Dear design office,

We maintain the steel towers of a suspension bridge. Each paint repair now needs scaffolding or a rope crew. We want a remote-controlled painting robot on magnetic wheels that climbs the towers, inspects the paint by camera, sands damaged spots and coats them again by spray and roller. We expect to take two a year.

The towers are upright painted plate, 30 mm thick. The robot should climb at 4 m/min or more, and also travel straight sideways. It will cross 3 mm weld beads daily and 5 mm edges now and then, and must clear bolt heads 14 mm high between its wheels. The plates are not flat: one corner may stand 20 mm out of line with the other three. From one position, every tool should reach 800 mm to either side of the centre line, and the arm should carry 4 kg at the tool.

It travels on our maintenance lift, so the body without its arm must fit a platform of 1.0 by 1.7 m, and the whole machine must stay under 230 kg. From the ground we supply 230 V, of which it may draw 1,500 W, and paint at 150 bar. Expect rain, salt air, thinner, sanding dust and up to 35 °C.

It must stay on the wall when the power fails. Our fall line comes from above, and its absorber limits a snatch to 12 kN. The stop button has to halt motion and paint, to performance level d of ISO 13849. A dead robot should come down without a climber going up, and the crew must be able to free it from the steel with hand tools, covers on.

This is a premium machine: reliability matters more than price, but two a year won't pay for costly tooling. We assume that you have the usual machine, sheet-metal, welding and plastics shops, with outside foundries, moulders, platers and component dealers.

Regards,
Tower maintenance

---

**What the wall asks**

The first mass estimate is 180 kg. Adding up the pieces points nearer 203 kg, so I size everything for a weight of 2,000 N. The cases that decide are climbing, a payload at full reach, a jammed arm and a 12 kN snatch.

**Staying on and moving about**

1. *Permanent magnets.* Electromagnets would let go in a power cut. Each wheel has a neodymium ring, 150 x 70 x 20 mm, between two S235 pole plates. With 1.2 mm of polyurethane tread I estimate a pull of 1,800 N. Eight wheels at a friction of 0.5 hold 8 x 1,800 x 0.5 = 7,200 N, 3.6 times the weight.

2. *Four steered corners, two wheels each.* Fixed wheels that skid round are simpler. On a wheelbase of 820 mm they would resist with about 7,200 N x 0.41 m = 2,950 N m. Drives with a peak of 150 N m per corner give 4 x 150 / 0.08 x 0.205 = 1,540 N m, so the robot couldn't turn. Steering by ±95° also gives straight sideways travel.

3. *A rocking lower beam.* On a rigid frame, a corner 20 mm out of line would lift two wheels. The lower cross beam rocks ±4° on a 20 mm pin, which gives 410 x tan 4° = 29 mm across the track.

4. *Drive.* Climbing takes 2,000 / 4 x 0.08 = 40 N m per corner. I estimate 75 for a 3 mm weld and 110 for a 6 mm edge. A 44 N m gearmotor through 23, 19 and 53 teeth gives 44 x 53 / 23 = 101 N m, about 95 after losses. Both wheels are keyed to the axle, so all eight drive and brake. The gear guard clears the wall by 20 mm.

5. *Steering.* Turning a standing corner drags four treads, 13 and 47 mm from its axis: 900 x 0.5 x 2 x (0.013 + 0.047) = 54 N m. The drive gives 40 x 91 / 27 = 135 N m, about 120 after losses. Two taper roller bearings carry the hollow shaft.

**The frame and the fall line**

6. Two aluminium box rails, 40 x 60 x 3 mm, carry beams, arm and covers. The fall line's M24 eye sits in a 20 mm nose plate. Its working load of 1,800 kg is 17.7 kN; an M20 eye's 1,200 kg, or 11.8 kN, would fall just short of the snatch. At 12 kN the plate's section beside the hole sees 12,000 x 226 / 4 / (53 x 20² / 6) = 192 MPa; 6061-T6 yields from 240.

**Reaching the paint**

7. *Turret.* A 400 W servo, a 3 to 1 belt and a hollow 160 to 1 strain wave reducer turn the arm about the wall's normal. Of the rated 200 N m, the payload takes 4 x 9.81 x 1.2 = 47. That leaves 153 for the arm, or 31 kg centred 0.5 m out. The reducer is rated at 294 N m and has its own crossed roller bearing.

8. *Screw jacks at shoulder and elbow.* Gearmotors on the joint axes would swing further, but the elbow's reducer would then ride at the end of the upper arm. A jack needs only a 0.75 kg motor: 2π x 1.3 x 56 / 36 / 0.004 = 3,180 N, about 2,770 after losses. The shortest levers are 73 mm at the shoulder and 81 at the elbow, for 202 and 224 N m against ratings of 200 and 100. The price is range: 100° at each joint.

9. *Open cages.* Each link is four aluminium bars between two end plates, light and open for cables. The turret's 600 N m peak stresses the 20 mm upper bars to about 230 MPa, a mere 4 % under yield, so that peak must be lowered or the bars thickened before release.

10. *One head, three tools.* Turning the head presents disc, gun or roller, so no tool changer is needed. A worm gearmotor of 20 N m pitches it; the payload takes 4 x 9.81 x 0.226 = 9. Another of 10 N m turns it. The disc floats 10 mm on a spring and presses with 15 to 34 N.

**Power, stopping and getting it down**

11. Two 600 W supplies and one of 150 W give 1,350 W, about 1,500 from the mains at 90 % efficiency. The box is shut against thinner and dust. Its walls and two heat sinks shed about 7.1 W/K, so 210 W warm it by 30 K.

12. A two-channel safety relay drops two contactors in series. The brakes close and the paint valve vents the arm's hose into the return. A separate battery line lets each corner steer straight and free its brake, so that the robot is lowered on its fall line.

13. Each corner has a hand-turned 5 kN screw jack against its magnets' 3.6 kN. It lifts them 10 mm off the wall. Its hexagon sits 46 mm off the wall, below the skirt's edge at 60, so a nut runner reaches it with the covers on.

14. The arm's leads and paint hose pass through the hollow reducer, with loops at the joints. Each drive motor's cable runs down its steering shaft and a closed duct.

**How two a year are made**

- Beams, bulkheads and gussets: laser-cut 6061-T6, then jig-drilled; the beams' seats are bored. Flat outlines need no tooling.
- Forks, gear guards, cheeks and link plates: milled on a five-axis machine, with related bearing and dowel seats in one holding where gears must line up.
- Shafts, pins and tubes: turned. Gears: hobbed C45; the wheel drive's teeth are induction-hardened.
- Shell: ABS vacuum-formed over one tool, hence 5° of draft and large radii.
- Skirt, control box and belt guards: laser-cut 5052 sheet, rolled or folded.
- Cable ducts and box corners: nylon powder printing, for hollow shapes without a mould.
- Treads: moulded onto knurled rims, which needs one small mould.
- Bought: motors, reducer, bearings, magnets, ball screws, electronics, gun and cameras.

**Order of assembly and service**

1. Join upper beam, rails, bulkheads and rocker.
2. Add gussets, end plates, spine plate, arm base and control box.
3. Build each wheel unit aside, lowering the magnets with a screw jig. Pass its steering shaft up through the corner tube and set the bearings.
4. Lay the cables and hoses that run under the shell, then lower it and screw on the skirts.
5. Fit the turret, then the arm with its elbow jack, then the shoulder jack.
6. Add drive cover, booms and cameras; lay the remaining cables and hoses.
7. Zero the axes and test on an upright plate with the fall line on.

A worn tread is replaced with its pole plate.

**Check against the brief**

- Climbing at 4 m/min: met; 10 rpm x π x 0.16 = 5.0.
- Sideways travel: met, ±95° of steering for the 90° needed.
- Welds of 3 mm, edges of 5 mm: to be tested. Splice plates of 12 mm are beyond it.
- Bolt heads of 14 mm: met between the wheel pairs, 20 mm clear; the 12 mm gap within a pair is too narrow for one, so each pair needs a 108 mm lane free of heads: the buyer must send the bolt plans.
- Corner 20 mm out of line: to be tested. The beam follows 29 mm, but where the plates stay parallel it tips its wheel pairs, and one wheel of each lifts by 60 x 20 / 410 = 3 mm. The four level wheels alone hold 4 x 1,800 x 0.5 = 3,600 N, 1.8 times the weight; what the tipped ones add has to be worked out.
- Reach of 800 mm: met. The roller reaches least, 495 sin 75° + 515 sin 124° = 905 mm.
- Payload of 4 kg: to be tested on the arm. Turret and wrist can bear the payload alone; the arm's own moment on every joint must first be added up, and stay under 153 N m at the turret.
- Platform: met, 850 x 1,477 mm over the eyes on 1,000 x 1,700.
- Under 230 kg: to be weighed; about 203 expected.
- Inspection by camera: to be tested; two cameras sit on booms and one under the elbow.
- 1,500 W: to be measured. Full load comes right up to it, before losses in the umbilical, so the controller caps the drives: a robot on 300 m takes no more than 6.5 x (230 - 46) = 1,200 W, and 6.5 x 230 = 1,495 W leave the ground. Paint at 150 bar: missed until the hoses are chosen for this pressure, for thinner and for the arm's bends; inlet, valve and gun are good for it.
- Weather and 35 °C: to be tested. The box reaches about 65 °C without sun. Its 48 V supplies stand 85; the other units' limits have to be checked. The bare aluminium frame needs a coating against salt. Whether solvent spray makes an explosive zone round the head's motors is still to be settled.
- Holding without power: to be tested; pull and friction must be measured on tower paint, wet and dry. With a long umbilical it is missed until the hoist rope named below is worked out.
- 12 kN snatch: to be tested over the whole path. The nose plate stays below yield, and the snatch within the eye's working load of 17.7 kN.
- Performance level d: to be validated.
- Lowering a dead robot: to be tested with the umbilical whole, missed if it is severed; then someone must climb. A battery aboard, switched to performance level d by a hold-to-run radio button on the panel that the stop button cuts off, must feed the same rescue input; its size and place have to be worked out. The model that follows lacks this battery, the umbilical's hoist rope and the choice of hoses, and can't be released without them.
- Freeing by hand: to be tested. Each jack stands 103 mm beside the middle of its wheel pair; on the inner side it needs at least 3.6 x 410 / 307 = 4.8 kN of its 5, so a stronger jack or a safe lifting order must be found.
- Price: not costed. Reliability: not shown; the lives of treads, screws and gears have to be calculated.

Weak spots that stay open:

- A quarter turn skids the outer treads 74 mm, so corners are steered only while rolling.
- The jack screws are bare, with only wipers against grit; they need bellows, which aren't in the model yet.
- If the head jams with the forearm square to the wall, the turret's peak could bring its 18 mm bars and their sockets to 280 MPa or more, past yield. So while the forearm stands within 45° of square, the controller holds the turret to its rated 200 N m, which leaves a third of that stress.
- A long umbilical's weight comes on top of the robot's, and 300 m of it, with 1.5 mm² cores, loses about 46 V at 6.5 A. Umbilical and hoses must hang from a hoist rope of their own, outside the arm's sweep and with a slack loop to the tail, so that they don't eat into the grip; its load has to be worked out for the tallest tower.
- Joint ranges alone don't keep the head off shell and wall, so the controller refuses every pose that would bring it into either.

design.py (build123d, millimetres) builds the pieces and their assembly, and ends with product, the parts list, where each made piece names the folder of its shop programs. Its other words: bodies: what moves as one, the first standing still; joins: how the copies of a body hold; joints: a tree, each at 0 in the pose drawn; flexible: thin and springy; stops: copies that meet at the end of a range; loops: pins that close a linkage; couples: gears, screws, belts and cables; springs: their two ends; cables: drawn only; order: each copy with the way it comes from, and how far; show: about six seconds of the product at work; stands: false if it is held, hung or bolted down; mounted: what a wall, door or bench holds; yearly: how many are made in a year; spec: the ratings, loads, sizes and flows of such a product; drives: what moves each axis; tools: tool points with their payload. Part 1 of 6:

FILE: design.py
"""Magnetic-wheeled painting robot for the steel towers of a suspension bridge.

The wall is y = 0. The carriage is laid out in (x, v, h): across, up the wall from the shell's middle, and off the wall.
Each link of the arm has x along it, y toward the inside of the elbow and z along its pivots.
"""

import math
from functools import cache

from build123d import *


# ---- Screws, fits and keys
PITCH = {3: 0.5, 4: 0.7, 5: 0.8, 6: 1, 8: 1.25, 10: 1.5, 12: 1.75}
CLEAR = {3: 3.4, 4: 4.5, 5: 5.5, 6: 6.6, 8: 9, 12: 13}
SINK = {3: 6.5, 4: 8, 5: 10, 6: 11, 8: 15}  # counterbores
CAP_HEAD = {3: (5.5, 2.5), 4: (7, 3), 5: (8.5, 4), 6: (10, 5), 8: (13, 6), 12: (18, 10)}  # ISO 4762: head, key
BUTTON_HEAD = {4: (7.6, 2.2, 2.5), 5: (9.5, 2.75, 3), 6: (10.5, 3.3, 4)}  # ISO 7380: head, height, key
EDGE = 0.5  # lead-in of bores, spigots and shaft ends
SLIP = 0.02  # off a shaft that is pushed in by hand
RUN = 0.05  # off a shaft that turns in a bush
BOND = 0.05  # on a socket that drawn bar is bonded into
PRESS, SHRINK = 0.06, 0.03  # on a spigot that is pressed in, and what its bore is reamed over for that
GRIP, CUP_GRIP, DOWEL_GRIP = 0.025, 0.05, 0.02  # off the seats of ball bearings (N7), taper cups (P7) and a cross or stop pin
KEYS = {10: (3, 3, 1.8), 14: (5, 5, 3), 15: (5, 5, 3), 25: (8, 7, 4)}  # DIN 6885: width, height, depth in the shaft
KEY_ROOM = 0.3  # over a key's back
CLIPS = {10: (9.6, 1, 3.3), 20: (19, 1.2, 4), 25: (23.9, 1.2, 4.4)}  # DIN 471: groove, thickness, lug
CLIP_SLOT = 1.3
BEARINGS = {"3203": (17, 40, 17.5), "6002": (15, 32, 9), "6004": (20, 42, 12), "6005": (25, 47, 12), "6805": (25, 37, 7), "7906": (30, 47, 9)}
DOWEL_LENGTH, DOWEL_DEPTH = 14, 9  # locating pins ISO 2338 m6, half in each piece, and their holes H7
DOWEL_PLAY = 0.03  # on the blind holes of the piece that slips onto a pair of them
PRESSURE_ANGLE, BACKLASH = 20, 0.1
THROUGH = 400
PILOT, STUB = 3, 8  # of a motor: the height of its pilot, and what is drawn of the shaft inside
SOCKET = (12, 8)  # a motor's cable outlet

# ---- Shell
SHELL_WIDTH, SHELL_LENGTH, SHELL_CORNER = 850, 1360, 150
RIM, CROWN, APEX = 140, 433, -140  # h of rim and crown, v of the crown
ARCH, CAMBER, SHOULDER_ROUND, SHELL_DRAFT = 1500, 2100, 90, 5  # radii along, across and into the sides
SHELL_SHEET, SHELL_WALL = 6, 4
SLOT_WIDTH, SLOT_START, SLOT_ROUND = 310, 95, 12
TRIM_THICK, TRIM_PROUD, TRIM_DEPTH = 15, 4, 20
ACCESS_HOLES, ACCESS_D = [(88, 2), (88, -204)], 20
SMALL_HOLES, SMALL_D = [(-188, -171), (-188, -232)], 6
LUG_THICK, LUG_TOP, LUG_SCREWS = 20, 200, (90, 120)
SHELL_SCREWS, SHELL_SCREW_SINK = (105, 133), 4  # the shell's own, in notches of its lugs under the skirt
LUG_SLEEVE = (9, 6.4)  # takes their preload off the plastic
SKIRT_INSET, SKIRT_THICK, SKIRT_LOW, SKIRT_GAP = 6, 4, 60, 120
SKIRT_TOP = RIM - 2
SKIRT_X, SKIRT_V = SHELL_WIDTH / 2 - SKIRT_INSET - SKIRT_THICK, SHELL_LENGTH / 2 - SKIRT_INSET - SKIRT_THICK  # its inside
SKIRT_ROUND = SHELL_CORNER - SKIRT_INSET - SKIRT_THICK
SKIRT_END_SCREW, SKIRT_HOLE = 85, 8
SKIRT_TAB_V, SKIRT_TAB_H = 360, 85  # a screw beside each wheel unit
TAB_INSERT = (10, 12)

# ---- Wheel unit
HALF_TRACK, HALF_BASE = 205, 410
WHEEL_D, TREAD, TREAD_CROWN = 160, 1.2, 0.06
TREAD_LIP, RIM_EDGE, RIM_KNURL = (1, 2.5), 0.2, 0.2  # the tread hooks over both edges of the rim: thick and deep; depth of the knurl under it
POLE_WIDTH, POLE_WEB, POLE_DISH, POLE_BORE = 14, 8, 124, 40
MAGNET_D, MAGNET_BORE, MAGNET_WIDTH = 150, 70, 20  # a wheel pulls about 1800 N on painted tower plate; eight grip 3.6 times the weight
MAGNET_PLAY = 0.3  # off the hub: the sintered ring's bore strays by 0.1, and it bears no hoop stress
HUB_D, HUB_LENGTH, HUB_CIRCLE = MAGNET_BORE - MAGNET_PLAY, 60, 56
AXLE_D, AXLE_KEY, AXLE_SPACER = 25, 40, (32, 25, 5)  # the gear's key bears 125 MPa at the peak of 150 N m
FORK_INSIDE, FORK_THICK, FORK_TOP, FORK_SCREW = 65, 15, 90, 28
FORK_HALF, FORK_LOW, FORK_NOSE, FORK_LEDGE = 45, 38, 102, 15
SCRAPER_GAP, SCRAPER_THICK, SCRAPER_SCREW = 0.3, 3, 91
RELEASE_CASE, RELEASE_DROP, RELEASE_TUBE = (76, 48, 46), 18, (26, 42)  # a worm jack lifts the corner's magnets 10 off the wall; its screws under the axle
RELEASE_RAM, RELEASE_COLLAR, RELEASE_FOOT, RELEASE_PARKED, RELEASE_STROKE = 16, (20, 4), (36, 6), 25, 35  # parked: h of the foot
RELEASE_WORM, RELEASE_HEX, RELEASE_INPUT_H, RELEASE_FEED = 12, (10, 14), 46, 0.8  # the hexagon looks out under the skirt's near end; mm a turn
DUCT_WIDTH, DUCT_BORE, DUCT_BEND, DUCT_LENGTH, DUCT_FLANGE, DUCT_SCREWS = 10, 7.5, 24, 80, (32, 40, 4), (10, 72)
GEAR_MODULE, DRIVE_TEETH, IDLER_TEETH, STEER_TEETH = 2, (53, 23), 19, (91, 27)
DRIVE_FACE, DRIVE_HUB_LENGTH = 20, 42
TOOTH_HRC, TOOTH_SKIN = 54, 1  # the drive's teeth are induction-hardened, to endure 1150 MPa: they see 590 in climbing and 1110 at the peak
GEAR_GAP, GUARD_WALL, GUARD_FLOOR = 2, 3, 10  # of the gears' guards
DRIVE_GEAR_X = FORK_INSIDE + FORK_THICK + GEAR_GAP
IDLER_CENTRES = GEAR_MODULE * (DRIVE_TEETH[0] + IDLER_TEETH) / 2
DRIVE_CENTRES, STEER_CENTRES = IDLER_CENTRES + GEAR_MODULE * (IDLER_TEETH + DRIVE_TEETH[1]) / 2, GEAR_MODULE * sum(STEER_TEETH) / 2
IDLER_PIN, NEEDLE_BEARING = (16, 40), (22, 20, 16)  # HK1616: outside, over the needles, width
IDLER_BORE = NEEDLE_BEARING[0] - GRIP
IDLER_SEAT = 10  # blind, like the one in the guard: the pin is shut in between them
PINION_NECK, PINION_LIP = 28, 33  # what the rings of a pinion's bearings stop on
GEARHEAD_D, GEARHEAD_PILOT, GEARHEAD_CIRCLE, GEARHEAD_SHAFT, GEARHEAD_REACH = 60, 40, 52, 14, 42  # 60 mm planetary gearhead
GEARHEAD_FLANGE, GEARHEAD_FLANGE_THICK, FLANGE_CIRCLE, GEARHEAD_LENGTH = 62, 8, 70, 70
ANGLE_HEAD, STEER_MOTOR = 105, (40, 120)  # height of the right-angle gearhead; its servo
STEER_FACE, STEER_FLANGE, STEER_FLANGE_THICK, STEER_CIRCLE = 18, 70, 8, 55
STEER_PINION_FACE = 19
STEER_RANGE, STEER_STOP_RADIUS, STEER_STOP_PIN, STEER_GROOVE = 95, 56, (12, 26), (13, 8)  # a pin in the beam runs in a groove of the gear
STEER_GEAR_H = WHEEL_D / 2 + FORK_TOP
DRIVE_GUARD_SCREWS, DRIVE_GUARD_DOWEL = (-60, 35), (-88, 30)
STEER_GUARD, STEER_GUARD_SCREWS, STEER_GUARD_DOWELS = (92, 72), (38, -12), (38, 10)
COLUMN_SEAL_D, COLUMN_BORE, COLUMN_PITCH = 40, 16, 1.5
TAPER_BORE, TAPER_OD, TAPER_WIDTH, TAPER_CUP = 30, 55, 17, 13  # taper roller bearing 32006
SEAL_WIDTH, TAPER_RIB, TAPER_RIB_BORE, LOCK_NUT = 7, 20, 48, (45, 7)
CORNER_D, CORNER_FLANGE, CORNER_FLANGE_THICK, CORNER_CIRCLE, CORNER_LENGTH = 68, 96, 8, 82, 78
CAP_THICK, CAP_SPIGOT, CAP_CIRCLE = 5, 6, (CORNER_D + TAPER_OD) / 2
CAP_SEAL, CAP_RING, CAP_GROOVE = (25, 40), (52, 1.5), (52.6, 2)  # lip seal on the shaft's nose; O-ring on the spigot, root and width of its groove
LOWER_CONE = SEAL_WIDTH + 1  # from the beam's underside
UPPER_CONE = LOWER_CONE + 2 * TAPER_WIDTH + TAPER_RIB

# ---- Frame
BEAM_H, BEAM_THICK, BEAM_WIDTH, BEAM_EAR, BEAM_SCREW = STEER_GEAR_H + STEER_FACE + 4, 15, 116, 46, 40
BEAM_TOP, PAD_THICK = BEAM_H + BEAM_THICK, 8
COLUMN_TOP = BEAM_H + CORNER_LENGTH + CAP_THICK + 1
RAIL_X, RAIL_WIDTH, RAIL_HEIGHT, RAIL_WALL, RAIL_LENGTH = 93, 40, 60, 3, 1300
RAIL_H = BEAM_TOP + PAD_THICK
RAIL_TOP, RAIL_INSIDE, RAIL_OUTSIDE = RAIL_H + RAIL_HEIGHT, RAIL_X - RAIL_WIDTH / 2, RAIL_X + RAIL_WIDTH / 2
RAIL_SIDE_SCREWS = (RAIL_H + 15, RAIL_TOP - 15)
ROCKER_H, ROCKER_PIN, ROCKER_BLOCK, ROCKER_SCREW = 235, 20, 50, 16
ROCKER_BUSH = (ROCKER_PIN, 23, 21.5, 30, 1.5)  # bore, outside, length, flange, its thickness
HANGER_THICK, HANGER_V = 12, BEAM_WIDTH / 2 + ROCKER_BUSH[4] + 0.1
BULKHEAD_V, BULKHEAD_THICK, BULKHEAD_LOW, BULKHEAD_HALF, BULKHEAD_SCREW, BULKHEAD_WEB = 190, 12, 75, 402, 8, 24
END_THICK, END_SCREWS, END_MIDDLE = 20, (SKIRT_LOW + 16, SKIRT_TOP - 16), 105
GUSSET_THICK, GUSSET_SCREWS = 10, (568, 630)  # a fall of 12 kN: 192 MPa in the nose plate, 7 kN on an M8
SOCKET_X, SOCKET_D = 38, 28  # umbilical socket
INLET_X, INLET_H, RETURN_H, INLET_D, INLET_STUB = -38, 118, 82, 16, 14  # paint unions, M16 x 1.5 for airless hose
FITTING_COLLAR, PANEL_NUT = 4, 5
FRAME_EARTH_X, SPINE_EARTH, BASE_EARTH = 70, (82, -280), (82, 136)
SPINE_THICK, SPINE_ENDS, SPINE_SCREWS = 8, (-395, 90), (-320, -240, 60)
GUIDE_V, GUIDE_H, GUIDE_D, GUIDE_WIDTH = 510, 255, 80, 22
VALVE_AT, VALVE_HOLES, VALVE_BLOCK, VALVE_COIL = (0, -60), 20, (56, 36, 30), (32, 45)
SPINE_CLIPS, SPINE_LINES = (-355, -205), [(-82, 8, 1), (-46, 8, 1), (46, 8, -1), (57, 8, 1)]  # v; return and feed hose, mains and panel lead: x, diameter, side of the screw
EYE_BOLT, TAIL_EYE = (24, 48, 50, 90, 50, 91), (10, 17, 25, 45, 25, 46)  # DIN 580: thread, its length, collar, ring outside and inside, height

# ---- Control box
BOX_WIDTH, BOX_LENGTH, BOX_DEPTH, BOX_LIP, BOX_SHEET = 700, 304, 100, 20, 2
BUFFER_D, BUFFER_PLATE, BUFFER_THREAD, BUFFER_V, BUFFER_SEAL = 20, 2, 6, 110, (11, 6.4, 1)
GASKET, GASKET_FITTED, LID_SPACER, LID_ROWS, CORNER_LAP = 3, 2, (8, 4.3), (7, 3), 10
EARTH_STUD, EARTH_RING, LUG_SHEET, WASHER_THICK, LUG_REACH = (-105, -78), (8, 4.3), 0.8, 0.5, 16
CLINCH_NUT = (5.4, 0.9, 7.9, 2)  # M4: shank and body
GLAND_D, GLAND_HOLE, GLAND_V, GLAND_X, GLAND_MIDDLE, GLAND_PANEL = 16, 16.5, 122, (135, 170), 20, 54
SUPPLY_48, SUPPLY_48_HOLES, SUPPLY_48_X = (100, 237, 41), (28, 75), 295
SUPPLY_24, SUPPLY_24_HOLES, SUPPLY_24_V = (159, 97, 30), (58.5, 38.5), -50
AMP_SIZE, AMP_HOLES, AMP_X = (32, 100, 70), 56, (112, 152)  # two-axis servo drive
MAINS_SIZE, MAINS_HOLES, MAINS_X = (40, 80, 66), 46, 196
FUSE_BLOCK, FUSE_HOLES, FUSE_AT, FUSE_PITCH = (34, 76, 36), 25, (200, -106), 10
CONTACTOR_SIZE, CONTACTOR_HOLES, CONTACTOR_V = (34, 56, 62), 32, (-20, 62)  # in line with the fuse block
RELAY_SIZE, RELAY_HOLES, RELAY_AT = (22.5, 112, 84), 62, (231, 10)
DIODE_SIZE, DIODE_HOLES, DIODE_AT = (20, 50, 30), 18, (RELAY_AT[0], -112)
# The box is shut against thinner and dust. Its black walls shed 4.5 W/K and a heat sink behind each supply 1.3: 210 W warm it by 30 K.
HEAT_SINK, SINK_BASE, SINK_FIN, SINK_FINS = (SUPPLY_48[0], 230, 40), 5, 2, 8
BOARD_SIZE, BOARD_HOLES, BOARD_HOLE, BOARD_V, BOARD_LIFT = (140, 80, 1.6), (65, 35), 3.2, 52, 10
BOARD_PLUGS = {"24 V": (50, -28), "stop": (33, -28), "valve": (15, -28), "panel": (-18, -31), "drives": (-48, -28), "contactor": (50, 28), "arm": (20, 28)}

# ---- Arm base
TURRET_V, SHOULDER_H = 565, 420
BASE_THICK, BASE_ENDS, BASE_SCREWS = 15, (125, 660), (235, 310, 500, 635)
BASE_TOP = RAIL_TOP + BASE_THICK
REDUCER_FLANGE, REDUCER_FLANGE_THICK, REDUCER_CIRCLE, REDUCER_BODY, REDUCER_DEPTH = 175, 14, 158, 140, 40  # strain wave unit 40
REDUCER_OUT, REDUCER_OUT_D, REDUCER_OUT_CIRCLE, REDUCER_LENGTH = 30, 118, 88, 79
REDUCER_BORE, REDUCER_SHAFT, REDUCER_IN_D, REDUCER_IN_CIRCLE, REDUCER_RATIO = 46, 55, 64, 55, 160
REDUCER_IN = REDUCER_OUT + 1 - REDUCER_LENGTH
BELT_PITCH, BELT_WIDTH, BELT_TEETH, BELT_CENTRES, BELT_LAND, BELT_BACK = 5, 9, (60, 20), 197.43, 0.57, 1.2  # HTD 5M, 600 long
GROOVE_WIDTH, GROOVE_DEPTH = 3.1, 2.2
PULLEY_FACE, PULLEY_LENGTH, PULLEY_REGISTER, PULLEY_HUB = 11, 21, 3, 76
SERVO_SIDE, SERVO_LENGTH, SERVO_PILOT, SERVO_SHAFT, SERVO_REACH, SERVO_FLANGE = 60, 116, 50, 14, 30, 6  # 200 W servo
TURRET_SERVO_LENGTH = 136  # 400 W in the same frame
SMALL_PULLEY, SMALL_PULLEY_HUB = (36, 1.5), (28, 8)  # flanges, hub
MOTOR_V, MOTOR_PLATE, MOTOR_SPACER, MOTOR_POSTS, MOTOR_SLIDE = TURRET_V - BELT_CENTRES, (124, 90, 8), (12, 30), (50, 28), 6
DISC_D, DISC_THICK, LINER_D, LINER_BORE, LINER_COLLAR, LINER_LENGTH = 160, 14, 40, 34, (50, 4), 126
TURRET_PLATE, TURRET_SCREWS, TURRET_CHEEK_SCREWS, TURRET_CHEEK_FOOT = (124, 128, 14), (50, 52), (-25, 0, 25), 38
TURRET_CHEEK_DOWEL, TURRET_DOWELS = 12.5, (55, 14)
TURRET_NOSE, TURRET_STOP, TURRET_STOP_RADIUS, TURRET_STOP_SCREW = (116, 14), (50, 51, 20), 100, 15  # the plate's nose meets a block at each end of its range
DISC_H = BASE_TOP + REDUCER_OUT
TURRET_DROP = SHOULDER_H - DISC_H - DISC_THICK - TURRET_PLATE[2]  # from the shoulder back to the turret's face
BELT_GUARDS = {"upper": (470, 646, (480, 610)), "lower": (350, 312, (335,))}  # v of the open end, the end wall and the screws
MOTOR_COLLAR, COLLAR_SCREW = (112, 92), 48
KEY_HOLE = 10  # in the cross beam, under the screws that tighten the belt
COVER_V, COVER_LENGTH, COVER_HALF, COVER_HEIGHT, COVER_FOOT, COVER_SCREWS = 235, 170, 84, 95, 26, (100, 55)
ARM_AMP_X, COVER_END_WALL, COVER_END_LAP = (-45, 0, 45), 3, 10
COVER_GLANDS = {"lower": [(x, h) for h in (30, 62) for x in ARM_AMP_X], "upper": [(-56, 50)]}  # x, and h over the cover's feet
PLUG_SIZE, PLUG_AT, PLUG_HOLES, PLUG_WAY = (44, 58, 34), [(38, -38), (38, 42)], 20, 20

# ---- Links
TURRET_ANGLE, SHOULDER_ANGLE, ELBOW_ANGLE, WRIST_ANGLE, TOOL_ANGLE = -3, 30, 60, -84, 33
# The ranges are those of each joint by itself: the controller keeps the head off the shell and the wall.
TURRET_RANGE, SHOULDER_RANGE, ELBOW_RANGE, WRIST_RANGE = (-17, 197), (-25, 75), (50, 150), (-92, 92)
UPPER_ARM, UPPER_CAGE = 495, (48, 380)  # pivot to pivot; outer faces of the end plates
FOREARM, FORE_CAGE = 515, (70, 475)
PLATE_THICK, PLATE_WAY = {"upper": 28, "fore": 20}, 24
BAR_D, BAR_Y, BAR_Z = {"upper": 20, "fore": 18}, {"upper": 23, "fore": 22}, 44
# Each bar is bonded into a deep socket and cross-pinned. The turret's peak twists an upper bar's end with 99 N m and bends it with 157:
# 230 MPa in the bar, 190 in the socket's wall and 175 of shear in the pin; a third of that at the rated torque.
BAR_SEAT, BAR_PIN, BAR_WALL, BAR_VENT = {"upper": 25, "fore": 18}, {"upper": 6, "fore": 5}, 4, 3
CHEEK_Z, CHEEK_THICK, CHEEK_HALF, CHEEK_LIP = 32, 12, 27, 30
PIVOT_CHEEK_THICK, ELBOW_FOOT, ELBOW_FLARE = 20, 37, 35  # at shoulder and elbow; half the elbow cheek's foot, and the length over which it widens
CHEEK_SCREW = {"upper": (12, 50, PIVOT_CHEEK_THICK / 2), "fore": (8, 35, CHEEK_THICK / 2)}  # size, length, from the cheek's inner face
CHEEK_DOWEL = (11, 4)  # across, and from the cheek's inner face
LEAF_Z, LEAF_THICK, LEAF_SCREWS, LEAF_DOWEL = 21, 10, (-18, 0, 18), 9  # the inner plates of each pivot; a jack's peak pries 4.6 kN on a lug's outer M6
PIVOT_D, PIVOT_HEAD, PIVOT_NUT, PIVOT_PITCH, PIVOT_HUB, PIVOT_SPIGOT = 17, (23, 7), (28, 5), 1, 50, 23
TANG, ENCODER_CIRCLE, ENCODER, RESOLVER = (4, 4), 47, (58, 30, 12), (5, 44, 32, 38, 52)  # resolver: flange, gearbox, can
ENCODER_CAP = 5  # over the end of its shaft
DRUM_NECK, DRUM_D, DRUM_LENGTH, DRUM_WALL, DRUM_BORE = (54, 14), 72, 64, 7, 30
LEVER_PIN, ROOT_PIN, LUG_PIN, EAR = (-125, -22), (20, -78), (18, 78), 14
LUG_BACK, LUG_BLEND = 36, 12  # a lug's depth over its screws, behind the cheeks, and the radius into its arm
LEVER_EAR, LEVER_TIE, LEVER_TIES = 15, (26, 3), (-112, 56)  # straps across the lever's back: width and thickness, x
SHOULDER_ANCHOR = 105  # x of the jack's pin on the turret
JACK_PIN, JACK_BUSH = 10, (10, 12, 10, 18, 1)
EYE_LENGTH, EYE_NECK, EYE_STUD = 28, 22, 14
EYE_HEIGHT = 2 * (LEAF_Z - JACK_BUSH[4]) - 0.2
TUBE_D, TUBE_BORE, TUBE_FLANGE, TUBE_CIRCLE, TUBE_SPIGOT = 32, 25, (49, 6), 41, (30, 2)
TUBES = {"shoulder": (188, 183), "elbow": (266, 197)}  # length, depth of the bore
JACK_MODULE, JACK_TEETH, JACK_FACE = 1, (56, 36), 10
JACK_CENTRES = JACK_MODULE * sum(JACK_TEETH) / 2
CASE_RADII, CASE_ROOM, CASE_FLOOR, CASE_HEIGHT, LID_THICK = (39, 27), (31, 21), 10, 39, 15
CASE_CIRCLE, CASE_WAIST, CASE_RELIEF = 70, (31, 24), 38
SCREW_D, SCREW_LEAD, SCREW_LENGTH, BALL_NUT, NUT_SEAT, NUT_GROOVE, NUT_KEYWAY = 12, 4, 242, (24, 32), 3, 25.2, 2
SCREW_STOP, SCREW_TAIL, EYE_LOCK = (6, 3), 9, 21  # length and floor of the stop; depth of its thread; x of the set screw in an eye
WIPER = (20, 3)
JACK_MOTOR, JACK_MOTOR_PILOT, JACK_MOTOR_CIRCLE, JACK_MOTOR_SHAFT = (42, 100), 25, 35, 10

# ---- Wrist and head
WORM_BOX, WORM_SCREWS, WORM_PILOT, WORM_MOTOR = (56, 54, 10), 16, 26, (-27, -36, 44, 90)  # motor: y, z, diameter, length
WRIST_SHAFT, KNUCKLE_HALF, KNUCKLE_WIDTH, KNUCKLE_NECK = 15, 18, 34, (62, 15)
TOOL_SHAFT, TOOL_SHAFT_DEPTH, TOOL_PIN = 16, 36, (5, 44)  # cross pin: diameter, x
TOOL_BOX, TOOL_BOX_X, TOOL_MOTOR, TOOL_SCREWS = (58, 60, 80), 64, (64, 112), (19, 28)
TOOL_PLUGS = (16, (-14, 14))  # below the motor's top, and how far round
HEAD_X, HEAD_INSIDE, HEAD_BACK, HEAD_SIDE = TOOL_BOX_X + TOOL_BOX[0], 30, 12, 6
HEAD_BACK_SCREWS = (-16, 16)
HEAD_OUTLINE = [(0, 36), (92, 40), (122, 22), (122, -14), (96, -44), (62, -84), (30, -88), (0, -42)]  # from the back plate's seat
HEAD_WINDOW = (84, 8, 10, 44)
SPINDLE_AT, SPINDLE_BOX, SPINDLE_SCREWS, SPINDLE_SHAFT, SPINDLE_MOTOR = (38, -6), 44, 17, 10, (34, 68)
CHUCK_D, CHUCK_LENGTH, CHUCK_SEAT, SHANK_D, SHAFT_FLAT, FLAT_LENGTH = 32, 30, 15, 8, 1, 9
PAD_D, PAD_BACK, PAD_REACH, PAD_STUD = 100, 99, 125, (8, 12)
FLOAT_D, FLOAT_BORE, FLOAT_START, FLOAT_FLOOR = 20, 10, 16, 20  # the sleeve on the disc's shank, from the shank's end
FLOAT_STROKE, FLOAT_STOP, PAD_NUT = 10, (12, 2), (13, 4)
SPLINE_D, SPLINE_NUT, SPLINE_KEYWAY = 8, (15, 35), (1.5, 3, 10)  # the float rolls on balls: the disc's rim tilts it with 2.1 N m, and it drags under 2 N
FLOAT_WIRE, FLOAT_COIL, FLOAT_TURNS, FLOAT_FREE, FLOAT_FITTED = 1, 9, 9, 32, 24  # 1.9 N/mm: the disc presses with 15 to 34 N
ROLLER_AT, ROLLER_D, ROLLER_PIN = (104, 4), 70, 10
GUN_AT, GUN_SIZE, GUN_SCREWS, NOZZLE_D, NOZZLE_SEAT = (46, -62), (44, 48), 12, 25.4 * 7 / 8, 4
GUARD_D, GUARD_FOOT, GUARD_HEIGHT, GUARD_WIRE, GUARD_LEGS = 58, 32, 42, 4, 6
POST_AT, POST_SOCKET, POST_PIPE, POST_SLEEVE, POST_SCREW, POST_TURN = (-85, -12), (44, 58, 35), (22, 3, 268), (29, 100), 6, -62

# ---- Fittings on the crown
BRACKET_V, BRACKET_H, BRACKET, BRACKET_POST, BRACKET_POST_SCREWS = 55, 444, (230, 60, 10), 40, (7, 13)
ROOT_SCREWS, ROOT_END_SCREW, ROOT_SHEET, ROOT_BEND, ROOT_TONGUE = [(76, 14), (98, 21)], (108, 13), 10, 10, 95
BOOM, BOOM_ANGLE, BOOM_START, BOOM_SCREWS, BOOM_CLIPS = (285, 26, 12), 52, 16, (22, 66), (100, 155, 210)
ROUND_V, ROUND_H, ROUND_D, ROUND_THICK, ROUND_SCREWS = -203, 438, 120, 6, 25
STAY_D = 12
BAR_V, BAR_H, LOWER_BAR, BAR_STAYS = -355, 475, (300, 84, 6), (66, 24)
ADAPTOR, ADAPTOR_X, ADAPTOR_SCREWS = (20, 80, 30), (-136, -86, -48, 136), 24
JUNCTION, JUNCTION_AT, JUNCTION_SCREWS = (38, 70, 34), (-8, -18), 12
JUNCTION_SOCKET = (0, JUNCTION[1] / 2, 26)
SENDER, SENDER_HOLES, SENDER_ROWS = (38, 72, 126), 14, (8, 36)  # video transmitter: thick, wide, long
SENDER_STEP, SENDER_SEAM = (44, 14), 0.8  # the aerial's hinge block, and the seam between the halves of the case
ANGLE_SHEET, ANGLE_FOOT, ANGLE_LEG, ANGLE_SCREW, ANGLE_HOLES = 3, 96, 56, 108, (35, 30)  # holes: v, h over the bar's back
STRAP, STRAP_AT, STRAP_LENGTH, STRAP_TILT, STRAP_SCREWS = (14, 8), (-68, -32), 106, 20, (0, 36)
BEND = (29, 20, 16)  # PVC elbow for 22 mm pipe: outside, depth of its sockets, radius
BALL_HEAD, BALL_STEM, BALL_LOCK = (20, 14, 14), 17, 14  # body: diameter, height to the ball's middle, ball; from there to the platform; to the lock screw's boss
THUMB_SCREW = (4, 10, 14, 5)  # thread, its length, knob, its height
CAMERA = (32, 84, 2, 14)  # diameter, length, foot, and from the foot to its middle
BOOM_CAMERAS = {1: ((0.3, 0.6, 0.7), (-0.8, 0.5, -0.1)), -1: ((-0.7, 0.1, 0.7), (0, 1, -0.1))}  # ways of the ball's stem and of the lens


# ---- Features that many pieces share
X, Y, Z = Vector(1, 0, 0), Vector(0, 1, 0), Vector(0, 0, 1)
UP, DOWN = (Align.CENTER, Align.CENTER, Align.MIN), (Align.CENTER, Align.CENTER, Align.MAX)
BOTH = (-1, 1)


def polar(radius, degrees):
    return radius * math.cos(math.radians(degrees)), radius * math.sin(math.radians(degrees))


def bolt_circle(d, count, z, start=0, at=(0, 0)):
    return [Vector(*polar(d / 2, start + 360 * k / count), z) + Vector(*at) for k in range(count)]


def corners(x, y, z, at=(0, 0)):
    return [Vector(at[0] + i * x, at[1] + j * y, z) for i in BOTH for j in BOTH]


def both_sides(x, y, z):
    return [Vector(side * x, y, z) for side in BOTH]


def pair(x, y):
    return [Vector(-x, -y), Vector(x, y)]


def facing(points, out):
    return [Plane(point, z_dir=out).location for point in points]


def drill(points, out, d, depth=THROUGH):
    """Holes into the face that looks toward out."""
    with Locations(*facing(points, out)):
        Cylinder(d / 2, depth, align=DOWN, mode=Mode.SUBTRACT)


def tap(points, out, size, depth=None):
    """Tapped holes; under a blind thread the core hole goes three pitches on."""
    drill(points, out, size, depth or THROUGH)
    if depth:
        drill(points, out, round(size - PITCH[size], 1), depth + 3 * PITCH[size])


def counterbore(points, out, size, depth):
    drill(points, out, CLEAR[size])
    drill(points, out, SINK[size], depth)


def seat(points, out, d, depth=THROUGH):
    """A bore that fits, with its lead-in."""
    drill(points, out, d, depth)
    with Locations(*facing(points, out)):
        Cone(d / 2, d / 2 + EDGE, EDGE, align=DOWN, mode=Mode.SUBTRACT)


def keyway_reach(d):
    _, height, sunk = KEYS[d]
    return d / 2 + height - sunk + KEY_ROOM


def hub_keyway(d):
    Box(keyway_reach(d), KEYS[d][0], THROUGH, align=(Align.MIN, Align.CENTER, Align.CENTER), mode=Mode.SUBTRACT)


def key_outline(d, length, z):
    """A round-ended key on the floor of its keyway, on the +x side of a shaft along z."""
    width, _, sunk = KEYS[d]
    with BuildSketch(Plane((d / 2 - sunk, 0, z), x_dir=Z, z_dir=X)) as outline:
        SlotOverall(length, width)
    return outline.sketch


def half_section(*points):
    """Section of a turned piece through (radius, z). Outer corners are broken by EDGE, or by a third number."""
    turn = lambda a, b, c: (b - a).cross(c - b).Z
    spots = [Vector(*p[:2]) for p in points]
    sense = sum(turn(Vector(), a, b) for a, b in zip(spots, spots[1:] + spots[:1]))
    outline = []
    for k, point in enumerate(points):
        a, b, c = spots[k - 1], spots[k], spots[(k + 1) % len(spots)]
        size = point[2] if len(point) > 2 else EDGE
        broken = size and b.X > 0 and turn(a, b, c) * sense > 0
        outline += [b + (a - b).normalized() * size, b + (c - b).normalized() * size] if broken else [b]
    with BuildSketch(Plane.XZ) as section:
        Polygon(*[(p.X, p.Y) for p in outline], align=None)
    return section.sketch


def clip_groove(d, z, way=1):
    """Corners of a DIN 471 groove that begins at z, for a section that runs the same way."""
    root = CLIPS[d][0] / 2
    return [(root, z), (root, z + way * CLIP_SLOT)]


def flat_outline(points, radius, sharp=()):
    """A plate's outline with rounded corners, but for those listed as sharp."""
    with BuildSketch() as outline:
        Polygon(*points, align=None)
        fillet([v for v in outline.vertices() if not any(math.dist((v.X, v.Y), points[k]) < 0.01 for k in sharp)], radius)
    return outline.sketch


def wrapped(*circles):
    """The outline of a band drawn anticlockwise round circles (x, y, radius); a radius of 0 is a corner."""
    runs = []
    for (x0, y0, r0), (x1, y1, r1) in zip(circles, circles[1:] + circles[:1]):
        normal = math.degrees(math.atan2(y1 - y0, x1 - x0) - math.acos((r0 - r1) / math.hypot(x1 - x0, y1 - y0)))
        runs.append((Vector(x0, y0) + polar(r0, normal), Vector(x1, y1) + polar(r1, normal)))
    with BuildSketch() as outline:
        with BuildLine():
            for (_, _, radius), before, (start, end) in zip(circles, runs[-1:] + runs, runs):
                if radius:
                    TangentArc(before[1], start, tangent=before[1] - before[0])
                Line(start, end)
        make_face()
    return outline.sketch


def gear_outline(module, count, z):
    """Involute teeth, one of them on +x."""
    alpha, pitch = math.radians(PRESSURE_ANGLE), module * count / 2
    base, tip, root = pitch * math.cos(alpha), pitch + module, pitch - 1.25 * module
    involute = lambda angle: math.tan(angle) - angle
    half = lambda r: math.degrees((math.pi * module / 2 - BACKLASH) / (2 * pitch) + involute(alpha) - involute(math.acos(min(base / r, 1))))
    radii = [root] * (root < base) + [max(root, base), pitch, tip]
    with BuildSketch(Plane.XY.offset(z)) as outline:
        with BuildLine():
            for k in range(count):
                middle = 360 * k / count
                rising, falling = ([polar(r, middle + side * half(r)) for r in radii] for side in BOTH)
                for flank in (rising, falling):
                    ThreePointArc(flank[-3:])
                    if root < base:
                        Line(flank[:2])
                Line(rising[-1], falling[-1])
                Line(falling[0], polar(root, middle + 360 / count - half(root)))
        make_face()
    return outline.sketch


def pulley_radius(count):
    return count * BELT_PITCH / (2 * math.pi) - BELT_LAND


def pulley_outline(count, z):
    with BuildSketch(Plane.XY.offset(z)) as outline:
        Circle(pulley_radius(count))
        with PolarLocations(pulley_radius(count), count):
            SlotOverall(2 * GROOVE_DEPTH, GROOVE_WIDTH, mode=Mode.SUBTRACT)
    return outline.sketch


def folded(points, thick, radius, plane):
    """Section of a bent sheet whose middle runs through the points; radius is the inner one."""
    with BuildSketch(plane) as section:
        with BuildLine():
            FilletPolyline(*points, radius=radius + thick / 2)
        trace(line_width=thick)
    return section.sketch


# ---- Shell and skirt
def shell_body(inset=0):
    """The shell's outside, or the room that lies inset under it; it runs on below the rim."""
    below, lean = 2 * SHOULDER_ROUND, math.tan(math.radians(SHELL_DRAFT))
    grown = below * lean - inset / math.cos(math.radians(SHELL_DRAFT))
    with BuildPart() as body:
        with BuildSketch(Plane.XY.offset(RIM - below)):
            RectangleRounded(SHELL_WIDTH + 2 * grown, SHELL_LENGTH + 2 * grown, SHELL_CORNER + grown)
        extrude(amount=CROWN + below, taper=SHELL_DRAFT)
        with BuildSketch(Plane.XZ.offset(-APEX)):  # the camber, swung along the arch
            with Locations((0, CROWN - CAMBER)):
                Circle(CAMBER - inset)
            with Locations((0, CROWN - ARCH)):
                Rectangle(SHELL_LENGTH, 2 * ARCH, align=(Align.CENTER, Align.MIN), mode=Mode.INTERSECT)
        revolve(axis=Axis((0, APEX, CROWN - ARCH), X), mode=Mode.INTERSECT)
        fillet(body.faces().sort_by(Axis.Z)[-1].edges(), SHOULDER_ROUND - inset)
    return body.part


def crown_posts():
    """Where posts pass through the crown: places and diameter."""
    return [([Vector(0, BRACKET_V)], BRACKET_POST), (corners(ROUND_SCREWS, ROUND_SCREWS, 0, (0, ROUND_V)) + corners(*BAR_STAYS, 0, (0, BAR_V)), STAY_D)]


SHELL_HOLES = [(ACCESS_HOLES, ACCESS_D), (SMALL_HOLES, SMALL_D), *((points, d + 4) for points, d in crown_posts())]


@cache
def make_shell():
    with BuildPart() as shell:
        add(shell_body())
        add(shell_body(SHELL_WALL), mode=Mode.SUBTRACT)
        split(bisect_by=Plane.XY.offset(RIM))
        with BuildSketch():
            with Locations((0, SLOT_START)):
                RectangleRounded(SLOT_WIDTH, SHELL_LENGTH, SLOT_ROUND, align=(Align.CENTER, Align.MIN))
            for points, d in SHELL_HOLES:
                with Locations(*points):
                    Circle(d / 2)
        extrude(amount=2 * CROWN, mode=Mode.SUBTRACT)
    return shell.part


def slot_edge(proud):
    """The shell's outline at the slot's edge in (v, h), grown by proud."""
    arch = ARCH - CAMBER + math.sqrt(CAMBER**2 - (SLOT_WIDTH / 2) ** 2) + proud
    lean = math.tan(math.radians(SHELL_DRAFT))
    end = SHELL_LENGTH / 2 + proud / math.cos(math.radians(SHELL_DRAFT))
    with BuildSketch() as outline:
        Polygon((0, 0), (end + RIM * lean, 0), (end - CROWN * lean, RIM + CROWN), (0, RIM + CROWN), align=None)
        with Locations((APEX, CROWN - ARCH)):
            Circle(arch, mode=Mode.INTERSECT)
        fillet(outline.vertices().group_by(Axis.Y)[1], SHOULDER_ROUND + proud)
    return outline.sketch


@cache
def make_slot_trim():
    with BuildPart() as trim:
        with BuildSketch():
            add(slot_edge(TRIM_PROUD))
            add(slot_edge(TRIM_PROUD - TRIM_DEPTH), mode=Mode.SUBTRACT)
            with Locations((SLOT_START + SLOT_ROUND + 3, RIM)):
                Rectangle(SHELL_LENGTH, CROWN, align=Align.MIN, mode=Mode.INTERSECT)
        extrude(amount=TRIM_THICK)
    return trim.part


def lug_outline():
    """It lies against the inside of skirt and shell."""
    inside = lambda h: SHELL_WIDTH / 2 - SHELL_WALL / math.cos(math.radians(SHELL_DRAFT)) - (h - RIM) * math.tan(math.radians(SHELL_DRAFT))
    return (BULKHEAD_HALF, BULKHEAD_LOW), (SKIRT_X, BULKHEAD_LOW), (SKIRT_X, RIM + 1), (inside(RIM + 5), RIM + 5), (inside(LUG_TOP), LUG_TOP), (BULKHEAD_HALF, LUG_TOP)


@cache
def make_shell_lug():
    with BuildPart() as lug:
        with BuildSketch():
            Polygon(*lug_outline(), align=None)
            with Locations(*[(SKIRT_X, h) for h in SHELL_SCREWS]):
                RectangleRounded(2 * SHELL_SCREW_SINK, SINK[6] + 2, 1, mode=Mode.SUBTRACT)
        extrude(amount=LUG_THICK)
        drill([(SKIRT_X, h, LUG_THICK / 2) for h in LUG_SCREWS], X, CLEAR[6])
        drill([(SKIRT_X, h, LUG_THICK / 2) for h in SHELL_SCREWS], X, LUG_SLEEVE[0])
    return lug.part


@cache
def make_skirt_tab():  # keeps the skirt in line with the shell's rim
    with BuildPart() as tab:
        with BuildSketch():
            Polygon(*lug_outline(), align=None)
        extrude(amount=LUG_THICK)
        drill([(SKIRT_X, SKIRT_TAB_H, LUG_THICK / 2)], X, TAB_INSERT[0])
    return tab.part


SKIRT_LINE = [(x, side * (SKIRT_V + SKIRT_THICK / 2)) for x, side in ((SKIRT_GAP / 2, -1), (SKIRT_X + SKIRT_THICK / 2, -1), (SKIRT_X + SKIRT_THICK / 2, 1), (SKIRT_GAP / 2, 1))]
SKIRT_SIDE_HOLES = [(SKIRT_X + SKIRT_THICK, side * BULKHEAD_V, h) for side in BOTH for h in LUG_SCREWS]
SKIRT_TAB_HOLES = [(SKIRT_X + SKIRT_THICK, side * SKIRT_TAB_V, SKIRT_TAB_H) for side in BOTH]


def skirt_end_holes(side):
    return [(SKIRT_END_SCREW, side * (SKIRT_V + SKIRT_THICK), h) for h in LUG_SCREWS]


@cache
def make_skirt():
    with BuildPart() as skirt:
        extrude(folded(SKIRT_LINE, SKIRT_THICK, SKIRT_ROUND, Plane.XY.offset(SKIRT_LOW)), SKIRT_TOP - SKIRT_LOW, dir=Z)
        drill(SKIRT_SIDE_HOLES + SKIRT_TAB_HOLES, X, SKIRT_HOLE, SKIRT_THICK)
        for side in BOTH:
            drill(skirt_end_holes(side), Y * side, SKIRT_HOLE, SKIRT_THICK)
    return skirt.part


# ---- Wheel unit
POLE_RIM, POLE_FACE = WHEEL_D / 2 - TREAD, POLE_WIDTH - TREAD_LIP[0]


@cache
def make_pole_plate():  # its rim has a straight knurl that keys the tread, and a rebate for the tread's outer lip
    rebate = POLE_RIM - TREAD_LIP[1]
    with BuildPart() as plate:
        revolve(half_section(
            (POLE_BORE / 2, 0), (POLE_RIM, 0, RIM_EDGE), (POLE_RIM, POLE_FACE, RIM_EDGE), (rebate, POLE_FACE), (rebate, POLE_WIDTH, 0),
            (POLE_DISH / 2, POLE_WIDTH), (POLE_DISH / 2, POLE_WEB), (POLE_BORE / 2, POLE_WEB)))
        drill(bolt_circle(HUB_CIRCLE, 3, POLE_WEB), Z, CLEAR[6])
        tap(bolt_circle(HUB_CIRCLE, 3, POLE_WEB, 60), Z, 6)
    return plate.part


@cache
def make_tread():  # endless wheel polyurethane, 95 Shore A, moulded on the primed rim: it bears the 8 MPa under the magnet and the scrub of steering
    (lip, deep), edge = TREAD_LIP, WHEEL_D / 2 - TREAD_CROWN
    with BuildPart() as tread:
        with BuildSketch(Plane.XZ):
            Polygon((POLE_RIM - deep, -lip), (edge, -lip), (WHEEL_D / 2, POLE_FACE / 2), (edge, POLE_WIDTH), (POLE_RIM - deep, POLE_WIDTH), align=None)
        revolve()
        revolve(half_section((0, 0), (POLE_RIM, 0, RIM_EDGE), (POLE_RIM, POLE_FACE, RIM_EDGE), (0, POLE_FACE)), mode=Mode.SUBTRACT)
    return tread.part


@cache
def make_wheel_hub():
    half = [(AXLE_D / 2, HUB_LENGTH / 2), ((POLE_BORE - RUN) / 2, HUB_LENGTH / 2), ((POLE_BORE - RUN) / 2, MAGNET_WIDTH / 2), (HUB_D / 2, MAGNET_WIDTH / 2)]
    with BuildPart() as hub:
        revolve(half_section(*half, *[(r, -z) for r, z in reversed(half)]))
        drill(bolt_circle(HUB_CIRCLE, 3, MAGNET_WIDTH / 2), Z, CLEAR[6])
        hub_keyway(AXLE_D)
    return hub.part


AXLE_KEYS = (-HUB_LENGTH / 2, HUB_LENGTH / 2, DRIVE_GEAR_X + DRIVE_HUB_LENGTH / 2)


@cache
def make_axle():  # both wheels are keyed to it, so that all eight drive and brake; a corner is steered only while it rolls
    bore, _, width = BEARINGS["6004"]
    middle, clip = (AXLE_D - SLIP) / 2, DRIVE_GEAR_X + DRIVE_HUB_LENGTH
    with BuildPart() as axle:
        revolve(half_section(
            (0, -FORK_INSIDE - width), (bore / 2, -FORK_INSIDE - width), (bore / 2, -FORK_INSIDE), (middle, -FORK_INSIDE),
            (middle, -HUB_LENGTH - CLIP_SLOT, 0), *clip_groove(AXLE_D, -HUB_LENGTH - CLIP_SLOT), (middle, -HUB_LENGTH, 0),
            (middle, clip, 0), *clip_groove(AXLE_D, clip), (middle, clip + CLIP_SLOT, 0), (middle, clip + 4), (0, clip + 4)))
        for z in AXLE_KEYS:
            extrude(key_outline(AXLE_D, AXLE_KEY, z), AXLE_D, mode=Mode.SUBTRACT)
    return axle.part


def tip_radius(count):
    return GEAR_MODULE * (count / 2 + 1)


def round_drive_gears():
    return wrapped((0, 0, tip_radius(DRIVE_TEETH[0]) + GEAR_GAP + GUARD_WALL), (-DRIVE_CENTRES, 0, (GEARHEAD_CIRCLE + SINK[5]) / 2 + GUARD_WALL))


def drive_guard_screws(z):
    return [Vector(DRIVE_GUARD_SCREWS[0], side * DRIVE_GUARD_SCREWS[1], z) for side in BOTH]


def fork_plate(side, bearing, back=None):
    """The bearing goes in from z = 0, the wheels' side. The ledge for the scraper points toward side; back closes the gears' guard."""
    points = [(-FORK_HALF, FORK_TOP), (FORK_HALF, FORK_TOP), (FORK_HALF + 17, FORK_LEDGE), (FORK_NOSE, FORK_LEDGE), (FORK_NOSE, -8), (30, -FORK_LOW), (-30, -FORK_LOW), (-FORK_HALF, -15)]
    _, outside, width = BEARINGS[bearing]
    with BuildPart() as plate:
        with BuildSketch():
            fork = flat_outline([(side * x, y) for x, y in points], 7, sharp=(0, 1, 3))
            outline = fork + back if back else fork
            crossings = [v for v in outline.vertices() if back and max(shape.wire().distance_to(v) for shape in (fork, back)) < 0.01]
            add(outline.face().fillet_2d(7, crossings) if back else outline)
        extrude(amount=FORK_THICK, dir=Z)
        seat([(0, 0, 0)], -Z, outside - GRIP, width)
        drill([(0, 0, 0)], -Z, outside - 8)
        tap([(x * FORK_SCREW, FORK_TOP, FORK_THICK / 2) for x in BOTH], Y, 8, 18)
        tap([(side * SCRAPER_SCREW, FORK_LEDGE, FORK_THICK / 2)], Y, 5, 11)
    return plate.part


def release_screws(z):
    return [Vector(side * FORK_SCREW, -RELEASE_DROP, z) for side in BOTH]


@cache
def make_idle_fork_plate():
    with BuildPart() as plate:
        add(fork_plate(-1, "6004"))
        tap(release_screws(FORK_THICK), Z, 8)
    return plate.part


@cache
def make_drive_fork_plate():
    recess = PILOT + 1
    with BuildPart() as plate:
        add(fork_plate(1, "6005", round_drive_gears()))
        tap(drive_guard_screws(FORK_THICK), Z, 6)
        seat([(*DRIVE_GUARD_DOWEL, FORK_THICK)], Z, 6)
        seat([(-IDLER_CENTRES, 0, FORK_THICK)], Z, IDLER_PIN[0], IDLER_SEAT)
        drill([(-IDLER_CENTRES, 0, FORK_THICK)], Z, CLEAR[6])  # for a drift
        seat([(-DRIVE_CENTRES, 0, 0)], -Z, GEARHEAD_PILOT, recess)
        seat([(-DRIVE_CENTRES, 0, recess)], -Z, BEARINGS["6805"][1] - GRIP, FORK_THICK - recess - GEAR_GAP)
        drill([(-DRIVE_CENTRES, 0, 0)], -Z, PINION_LIP)
        counterbore(bolt_circle(GEARHEAD_CIRCLE, 4, FORK_THICK, 45, (-DRIVE_CENTRES, 0)), Z, 5, 6)
    return plate.part


DRIVE_ROOM = DRIVE_FACE + 2 * GEAR_GAP


def pinion_seat(point):
    """For the bearing at a pinion's outer end, in a floor that looks toward -z."""
    _, outside, width = BEARINGS["6805"]
    seat([point], -Z, outside - GRIP, width)
    drill([point], -Z, PINION_LIP, width + EDGE)


@cache
def make_drive_guard():  # closes the gears in, carries the outer ends of pinion and idler, and skids 20 off the wall, over the heads of M22 bolts
    top = DRIVE_ROOM + GUARD_FLOOR
    with BuildPart() as guard:
        extrude(round_drive_gears(), top, dir=Z)
        for centre, count in ((0, DRIVE_TEETH[0]), (IDLER_CENTRES, IDLER_TEETH), (DRIVE_CENTRES, DRIVE_TEETH[1])):
            drill([(-centre, 0, 0)], -Z, 2 * (tip_radius(count) + GEAR_GAP), DRIVE_ROOM)
        seat([(0, 0, top)], Z, TAPER_OD - CUP_GRIP, SEAL_WIDTH)
        drill([(0, 0, top)], Z, COLUMN_SEAL_D + 2 * GEAR_GAP)
        seat([(-IDLER_CENTRES, 0, DRIVE_ROOM)], -Z, IDLER_PIN[0], GUARD_FLOOR - GUARD_WALL)
        pinion_seat((-DRIVE_CENTRES, 0, DRIVE_ROOM))
        seat([(*DRIVE_GUARD_DOWEL, 0)], -Z, 6, DOWEL_DEPTH)
        counterbore(drive_guard_screws(top), Z, 6, 6.5)
    return guard.part


STEER_ROOM = STEER_PINION_FACE + 2 * GEAR_GAP

@cache
def make_steering_guard():  # hangs under the cross beam round the pinion, and carries its outer end
    top = STEER_ROOM + GUARD_FLOOR
    with BuildPart() as guard:
        with BuildSketch():
            RectangleRounded(*STEER_GUARD, 8)
            with Locations((0, STEER_CENTRES)):
                Circle(tip_radius(STEER_TEETH[0]) + GEAR_GAP, mode=Mode.SUBTRACT)
        extrude(amount=top)
        drill([(0, 0, 0)], -Z, 2 * (tip_radius(STEER_TEETH[1]) + GEAR_GAP), STEER_ROOM)
        pinion_seat((0, 0, STEER_ROOM))
        seat(both_sides(*STEER_GUARD_DOWELS, 0), -Z, 4, DOWEL_DEPTH)
        drill(both_sides(*STEER_GUARD_SCREWS, top), Z, CLEAR[6])
    return guard.part


@cache
def make_scraper():  # a comb: its tongues reach between the pole plates to the magnets
    treads, magnets = (math.sqrt((d / 2 + SCRAPER_GAP) ** 2 - FORK_LEDGE**2) for d in (WHEEL_D, MAGNET_D + 2 * MAGNET_PLAY))
    with BuildPart() as blade:
        with BuildSketch():
            with Locations((0, treads)):
                RectangleRounded(2 * (FORK_INSIDE + FORK_THICK), FORK_NOSE - treads, 2, align=(Align.CENTER, Align.MIN))
            with Locations(*both_sides(HUB_LENGTH / 2, magnets, 0)):
                Rectangle(MAGNET_WIDTH - 2 * (TREAD_LIP[0] + EDGE), FORK_NOSE - magnets, align=(Align.CENTER, Align.MIN))
        extrude(amount=SCRAPER_THICK)
        drill(both_sides(FORK_INSIDE + FORK_THICK / 2, SCRAPER_SCREW, SCRAPER_THICK), Z, CLEAR[5])
    return blade.part


def duct_screws(z):
    return [Vector(DUCT_SCREWS[1], side * DUCT_SCREWS[0], z) for side in BOTH]


@cache
def make_cable_duct():  # hangs under the steering gear, and takes the motor's cable from the hollow shaft out between the wheels
    half, low = DUCT_WIDTH / 2, -DUCT_BEND - DUCT_WIDTH / 2
    with BuildPart() as duct:
        extrude(Plane.XZ * flat_outline([(-half, 0), (-half, low), (DUCT_LENGTH, low), (DUCT_LENGTH, 0)], -low - 1, sharp=(0, 2, 3)), half, both=True)
        with Locations((DUCT_LENGTH, 0, 0)):
            Box(DUCT_FLANGE[1], DUCT_FLANGE[0], DUCT_FLANGE[2], align=(Align.MAX, Align.CENTER, Align.MAX))
        with BuildSketch():
            Circle(DUCT_BORE / 2)
        revolve(axis=Axis((DUCT_BEND, 0, 0), -Y), revolution_arc=90, mode=Mode.SUBTRACT)
        seat([(DUCT_LENGTH, 0, -DUCT_BEND)], X, DUCT_BORE, DUCT_LENGTH - DUCT_BEND)
        drill(duct_screws(0), Z, CLEAR[4])
    return duct.part


def keyed_gear(module, count, face, hub, length, bore):
    """A spur gear with its teeth from z = 0 to face, and its hub on to length."""
    with BuildPart() as gear:
        extrude(gear_outline(module, count, 0), face)
        if length > face:
            revolve(half_section((0, face), (hub / 2, face, 0), (hub / 2, length), (0, length)))
        seat([(0, 0, length)], Z, bore)
        seat([(0, 0, 0)], -Z, bore, 1)
        hub_keyway(bore)
    return gear.part


def pinion(count, face):
    """It runs in a bearing at each end, so that the gearhead's shaft only turns it."""
    (journal, _, width), shoulder, neck, top = BEARINGS["6805"], PINION_NECK / 2, 2 * GEAR_GAP, face + GEAR_GAP
    with BuildPart() as gear:
        extrude(gear_outline(GEAR_MODULE, count, 0), face)
        revolve(half_section((0, -neck - width), (journal / 2, -neck - width), (journal / 2, -neck), (shoulder, -neck, 0), (shoulder, top, 0), (journal / 2, top), (journal / 2, top + width), (0, top + width)))
        seat([(0, 0, -neck - width)], -Z, GEARHEAD_SHAFT)
        hub_keyway(GEARHEAD_SHAFT)
    return gear.part


@cache
def make_wheel_gear():
    return keyed_gear(GEAR_MODULE, DRIVE_TEETH[0], DRIVE_FACE, COLUMN_SEAL_D - SLIP, DRIVE_HUB_LENGTH, AXLE_D)


@cache
def make_idler_gear(bore=IDLER_BORE):
    collar = GEAR_GAP - 2 * RUN
    with BuildPart() as gear:
        extrude(gear_outline(GEAR_MODULE, IDLER_TEETH, 0), DRIVE_FACE)
        revolve(half_section((0, -collar), (PINION_NECK / 2, -collar), (PINION_NECK / 2, DRIVE_FACE + collar), (0, DRIVE_FACE + collar)))
        seat([(0, 0, DRIVE_FACE + collar)], Z, bore)
    return gear.part


@cache
def make_drive_pinion():
    return pinion(DRIVE_TEETH[1], DRIVE_FACE)


@cache
def make_steering_pinion():
    return pinion(STEER_TEETH[1], STEER_PINION_FACE)


FORK_SCREWS = corners(FORK_SCREW, FORK_INSIDE + FORK_THICK / 2, STEER_FACE)


@cache
def make_steering_gear():
    wide, deep = STEER_GROOVE
    sweep = STEER_RANGE - math.degrees((wide - STEER_STOP_PIN[0]) / 2 / STEER_STOP_RADIUS)
    with BuildPart() as gear:
        extrude(gear_outline(GEAR_MODULE, STEER_TEETH[0], 0), STEER_FACE)
        seat([(0, 0, 0)], -Z, STEER_FLANGE + 1, STEER_FLANGE_THICK)
        seat([(0, 0, STEER_FLANGE_THICK)], -Z, COLUMN_SEAL_D)
        tap(bolt_circle(STEER_CIRCLE, 6, STEER_FACE, 30), Z, 6)
        counterbore(FORK_SCREWS, Z, 8, 9)
        tap(duct_screws(0), -Z, 4, 10)
        with BuildSketch(Plane.XY.offset(STEER_FACE)):
            SlotArc(Edge.make_circle(STEER_STOP_RADIUS, start_angle=-sweep, end_angle=sweep), wide)
        extrude(amount=-deep, mode=Mode.SUBTRACT)
    return gear.part


@cache
def make_steering_shaft():
    shoulder, nut = BEAM_H + LOWER_CONE - STEER_GEAR_H, BEAM_H + UPPER_CONE - STEER_GEAR_H
    top, neck, journal, nose = nut + LOCK_NUT[1] + 3, TAPER_BORE / 2 - 1.2, (COLUMN_SEAL_D - SLIP) / 2, (CAP_SEAL[0] - SLIP) / 2
    with BuildPart() as shaft:
        revolve(half_section(
            (COLUMN_BORE / 2, 0, 1), (STEER_FLANGE / 2, 0), (STEER_FLANGE / 2, STEER_FLANGE_THICK), (journal, STEER_FLANGE_THICK), (journal, shoulder), (TAPER_BORE / 2, shoulder),
            (TAPER_BORE / 2, nut - 4, 0), (neck, nut - 4), (neck, nut - 1), (TAPER_BORE / 2, nut - 1, 0), (TAPER_BORE / 2, top, 1),  # M30 x 1.5 for a KM6 nut
            (nose, top), (nose, COLUMN_TOP - STEER_GEAR_H, 1), (COLUMN_BORE / 2, COLUMN_TOP - STEER_GEAR_H, 1)))
        drill(bolt_circle(STEER_CIRCLE, 6, 0, 30), -Z, CLEAR[6])
    return shaft.part


@cache
def make_corner_tube():
    rib, flange, bore = LOWER_CONE + TAPER_WIDTH, BEAM_THICK + CORNER_FLANGE_THICK, (TAPER_OD - CUP_GRIP) / 2
    with BuildPart() as tube:
        revolve(half_section(
            (bore, 0), ((CORNER_D - RUN) / 2, 0), ((CORNER_D - RUN) / 2, BEAM_THICK), (CORNER_FLANGE / 2, BEAM_THICK), (CORNER_FLANGE / 2, flange), (CORNER_D / 2, flange),
            (CORNER_D / 2, CORNER_LENGTH), (bore, CORNER_LENGTH), (bore, rib + TAPER_RIB), (TAPER_RIB_BORE / 2, rib + TAPER_RIB), (TAPER_RIB_BORE / 2, rib), (bore, rib)))
        drill(bolt_circle(CORNER_CIRCLE, 4, flange, 45), Z, CLEAR[6], CORNER_FLANGE_THICK)
        tap(bolt_circle(CAP_CIRCLE, 3, CORNER_LENGTH), Z, 3, 8)
    return tube.part


@cache
def make_corner_cap():  # the shaft's nose runs through its seal, so that what follows the cable drains through the shaft, past the bearings
    spigot, bore, pocket, floor = TAPER_OD / 2 - 0.15, TAPER_BORE / 2 + 1, (CAP_SEAL[1] - PRESS) / 2, CAP_THICK - SEAL_WIDTH
    root, (low, high) = CAP_GROOVE[0] / 2, ((side * CAP_GROOVE[1] - CAP_SPIGOT) / 2 for side in BOTH)
    with BuildPart() as cap:
        revolve(half_section(
            (bore, -CAP_SPIGOT), (spigot, -CAP_SPIGOT), (spigot, low, 0), (root, low), (root, high), (spigot, high, 0), (spigot, 0), (CORNER_D / 2 + 2, 0),
            (CORNER_D / 2 + 2, CAP_THICK), (pocket, CAP_THICK), (pocket, floor), (bore, floor)))
        drill(bolt_circle(CAP_CIRCLE, 3, CAP_THICK), Z, CLEAR[3])
    return cap.part
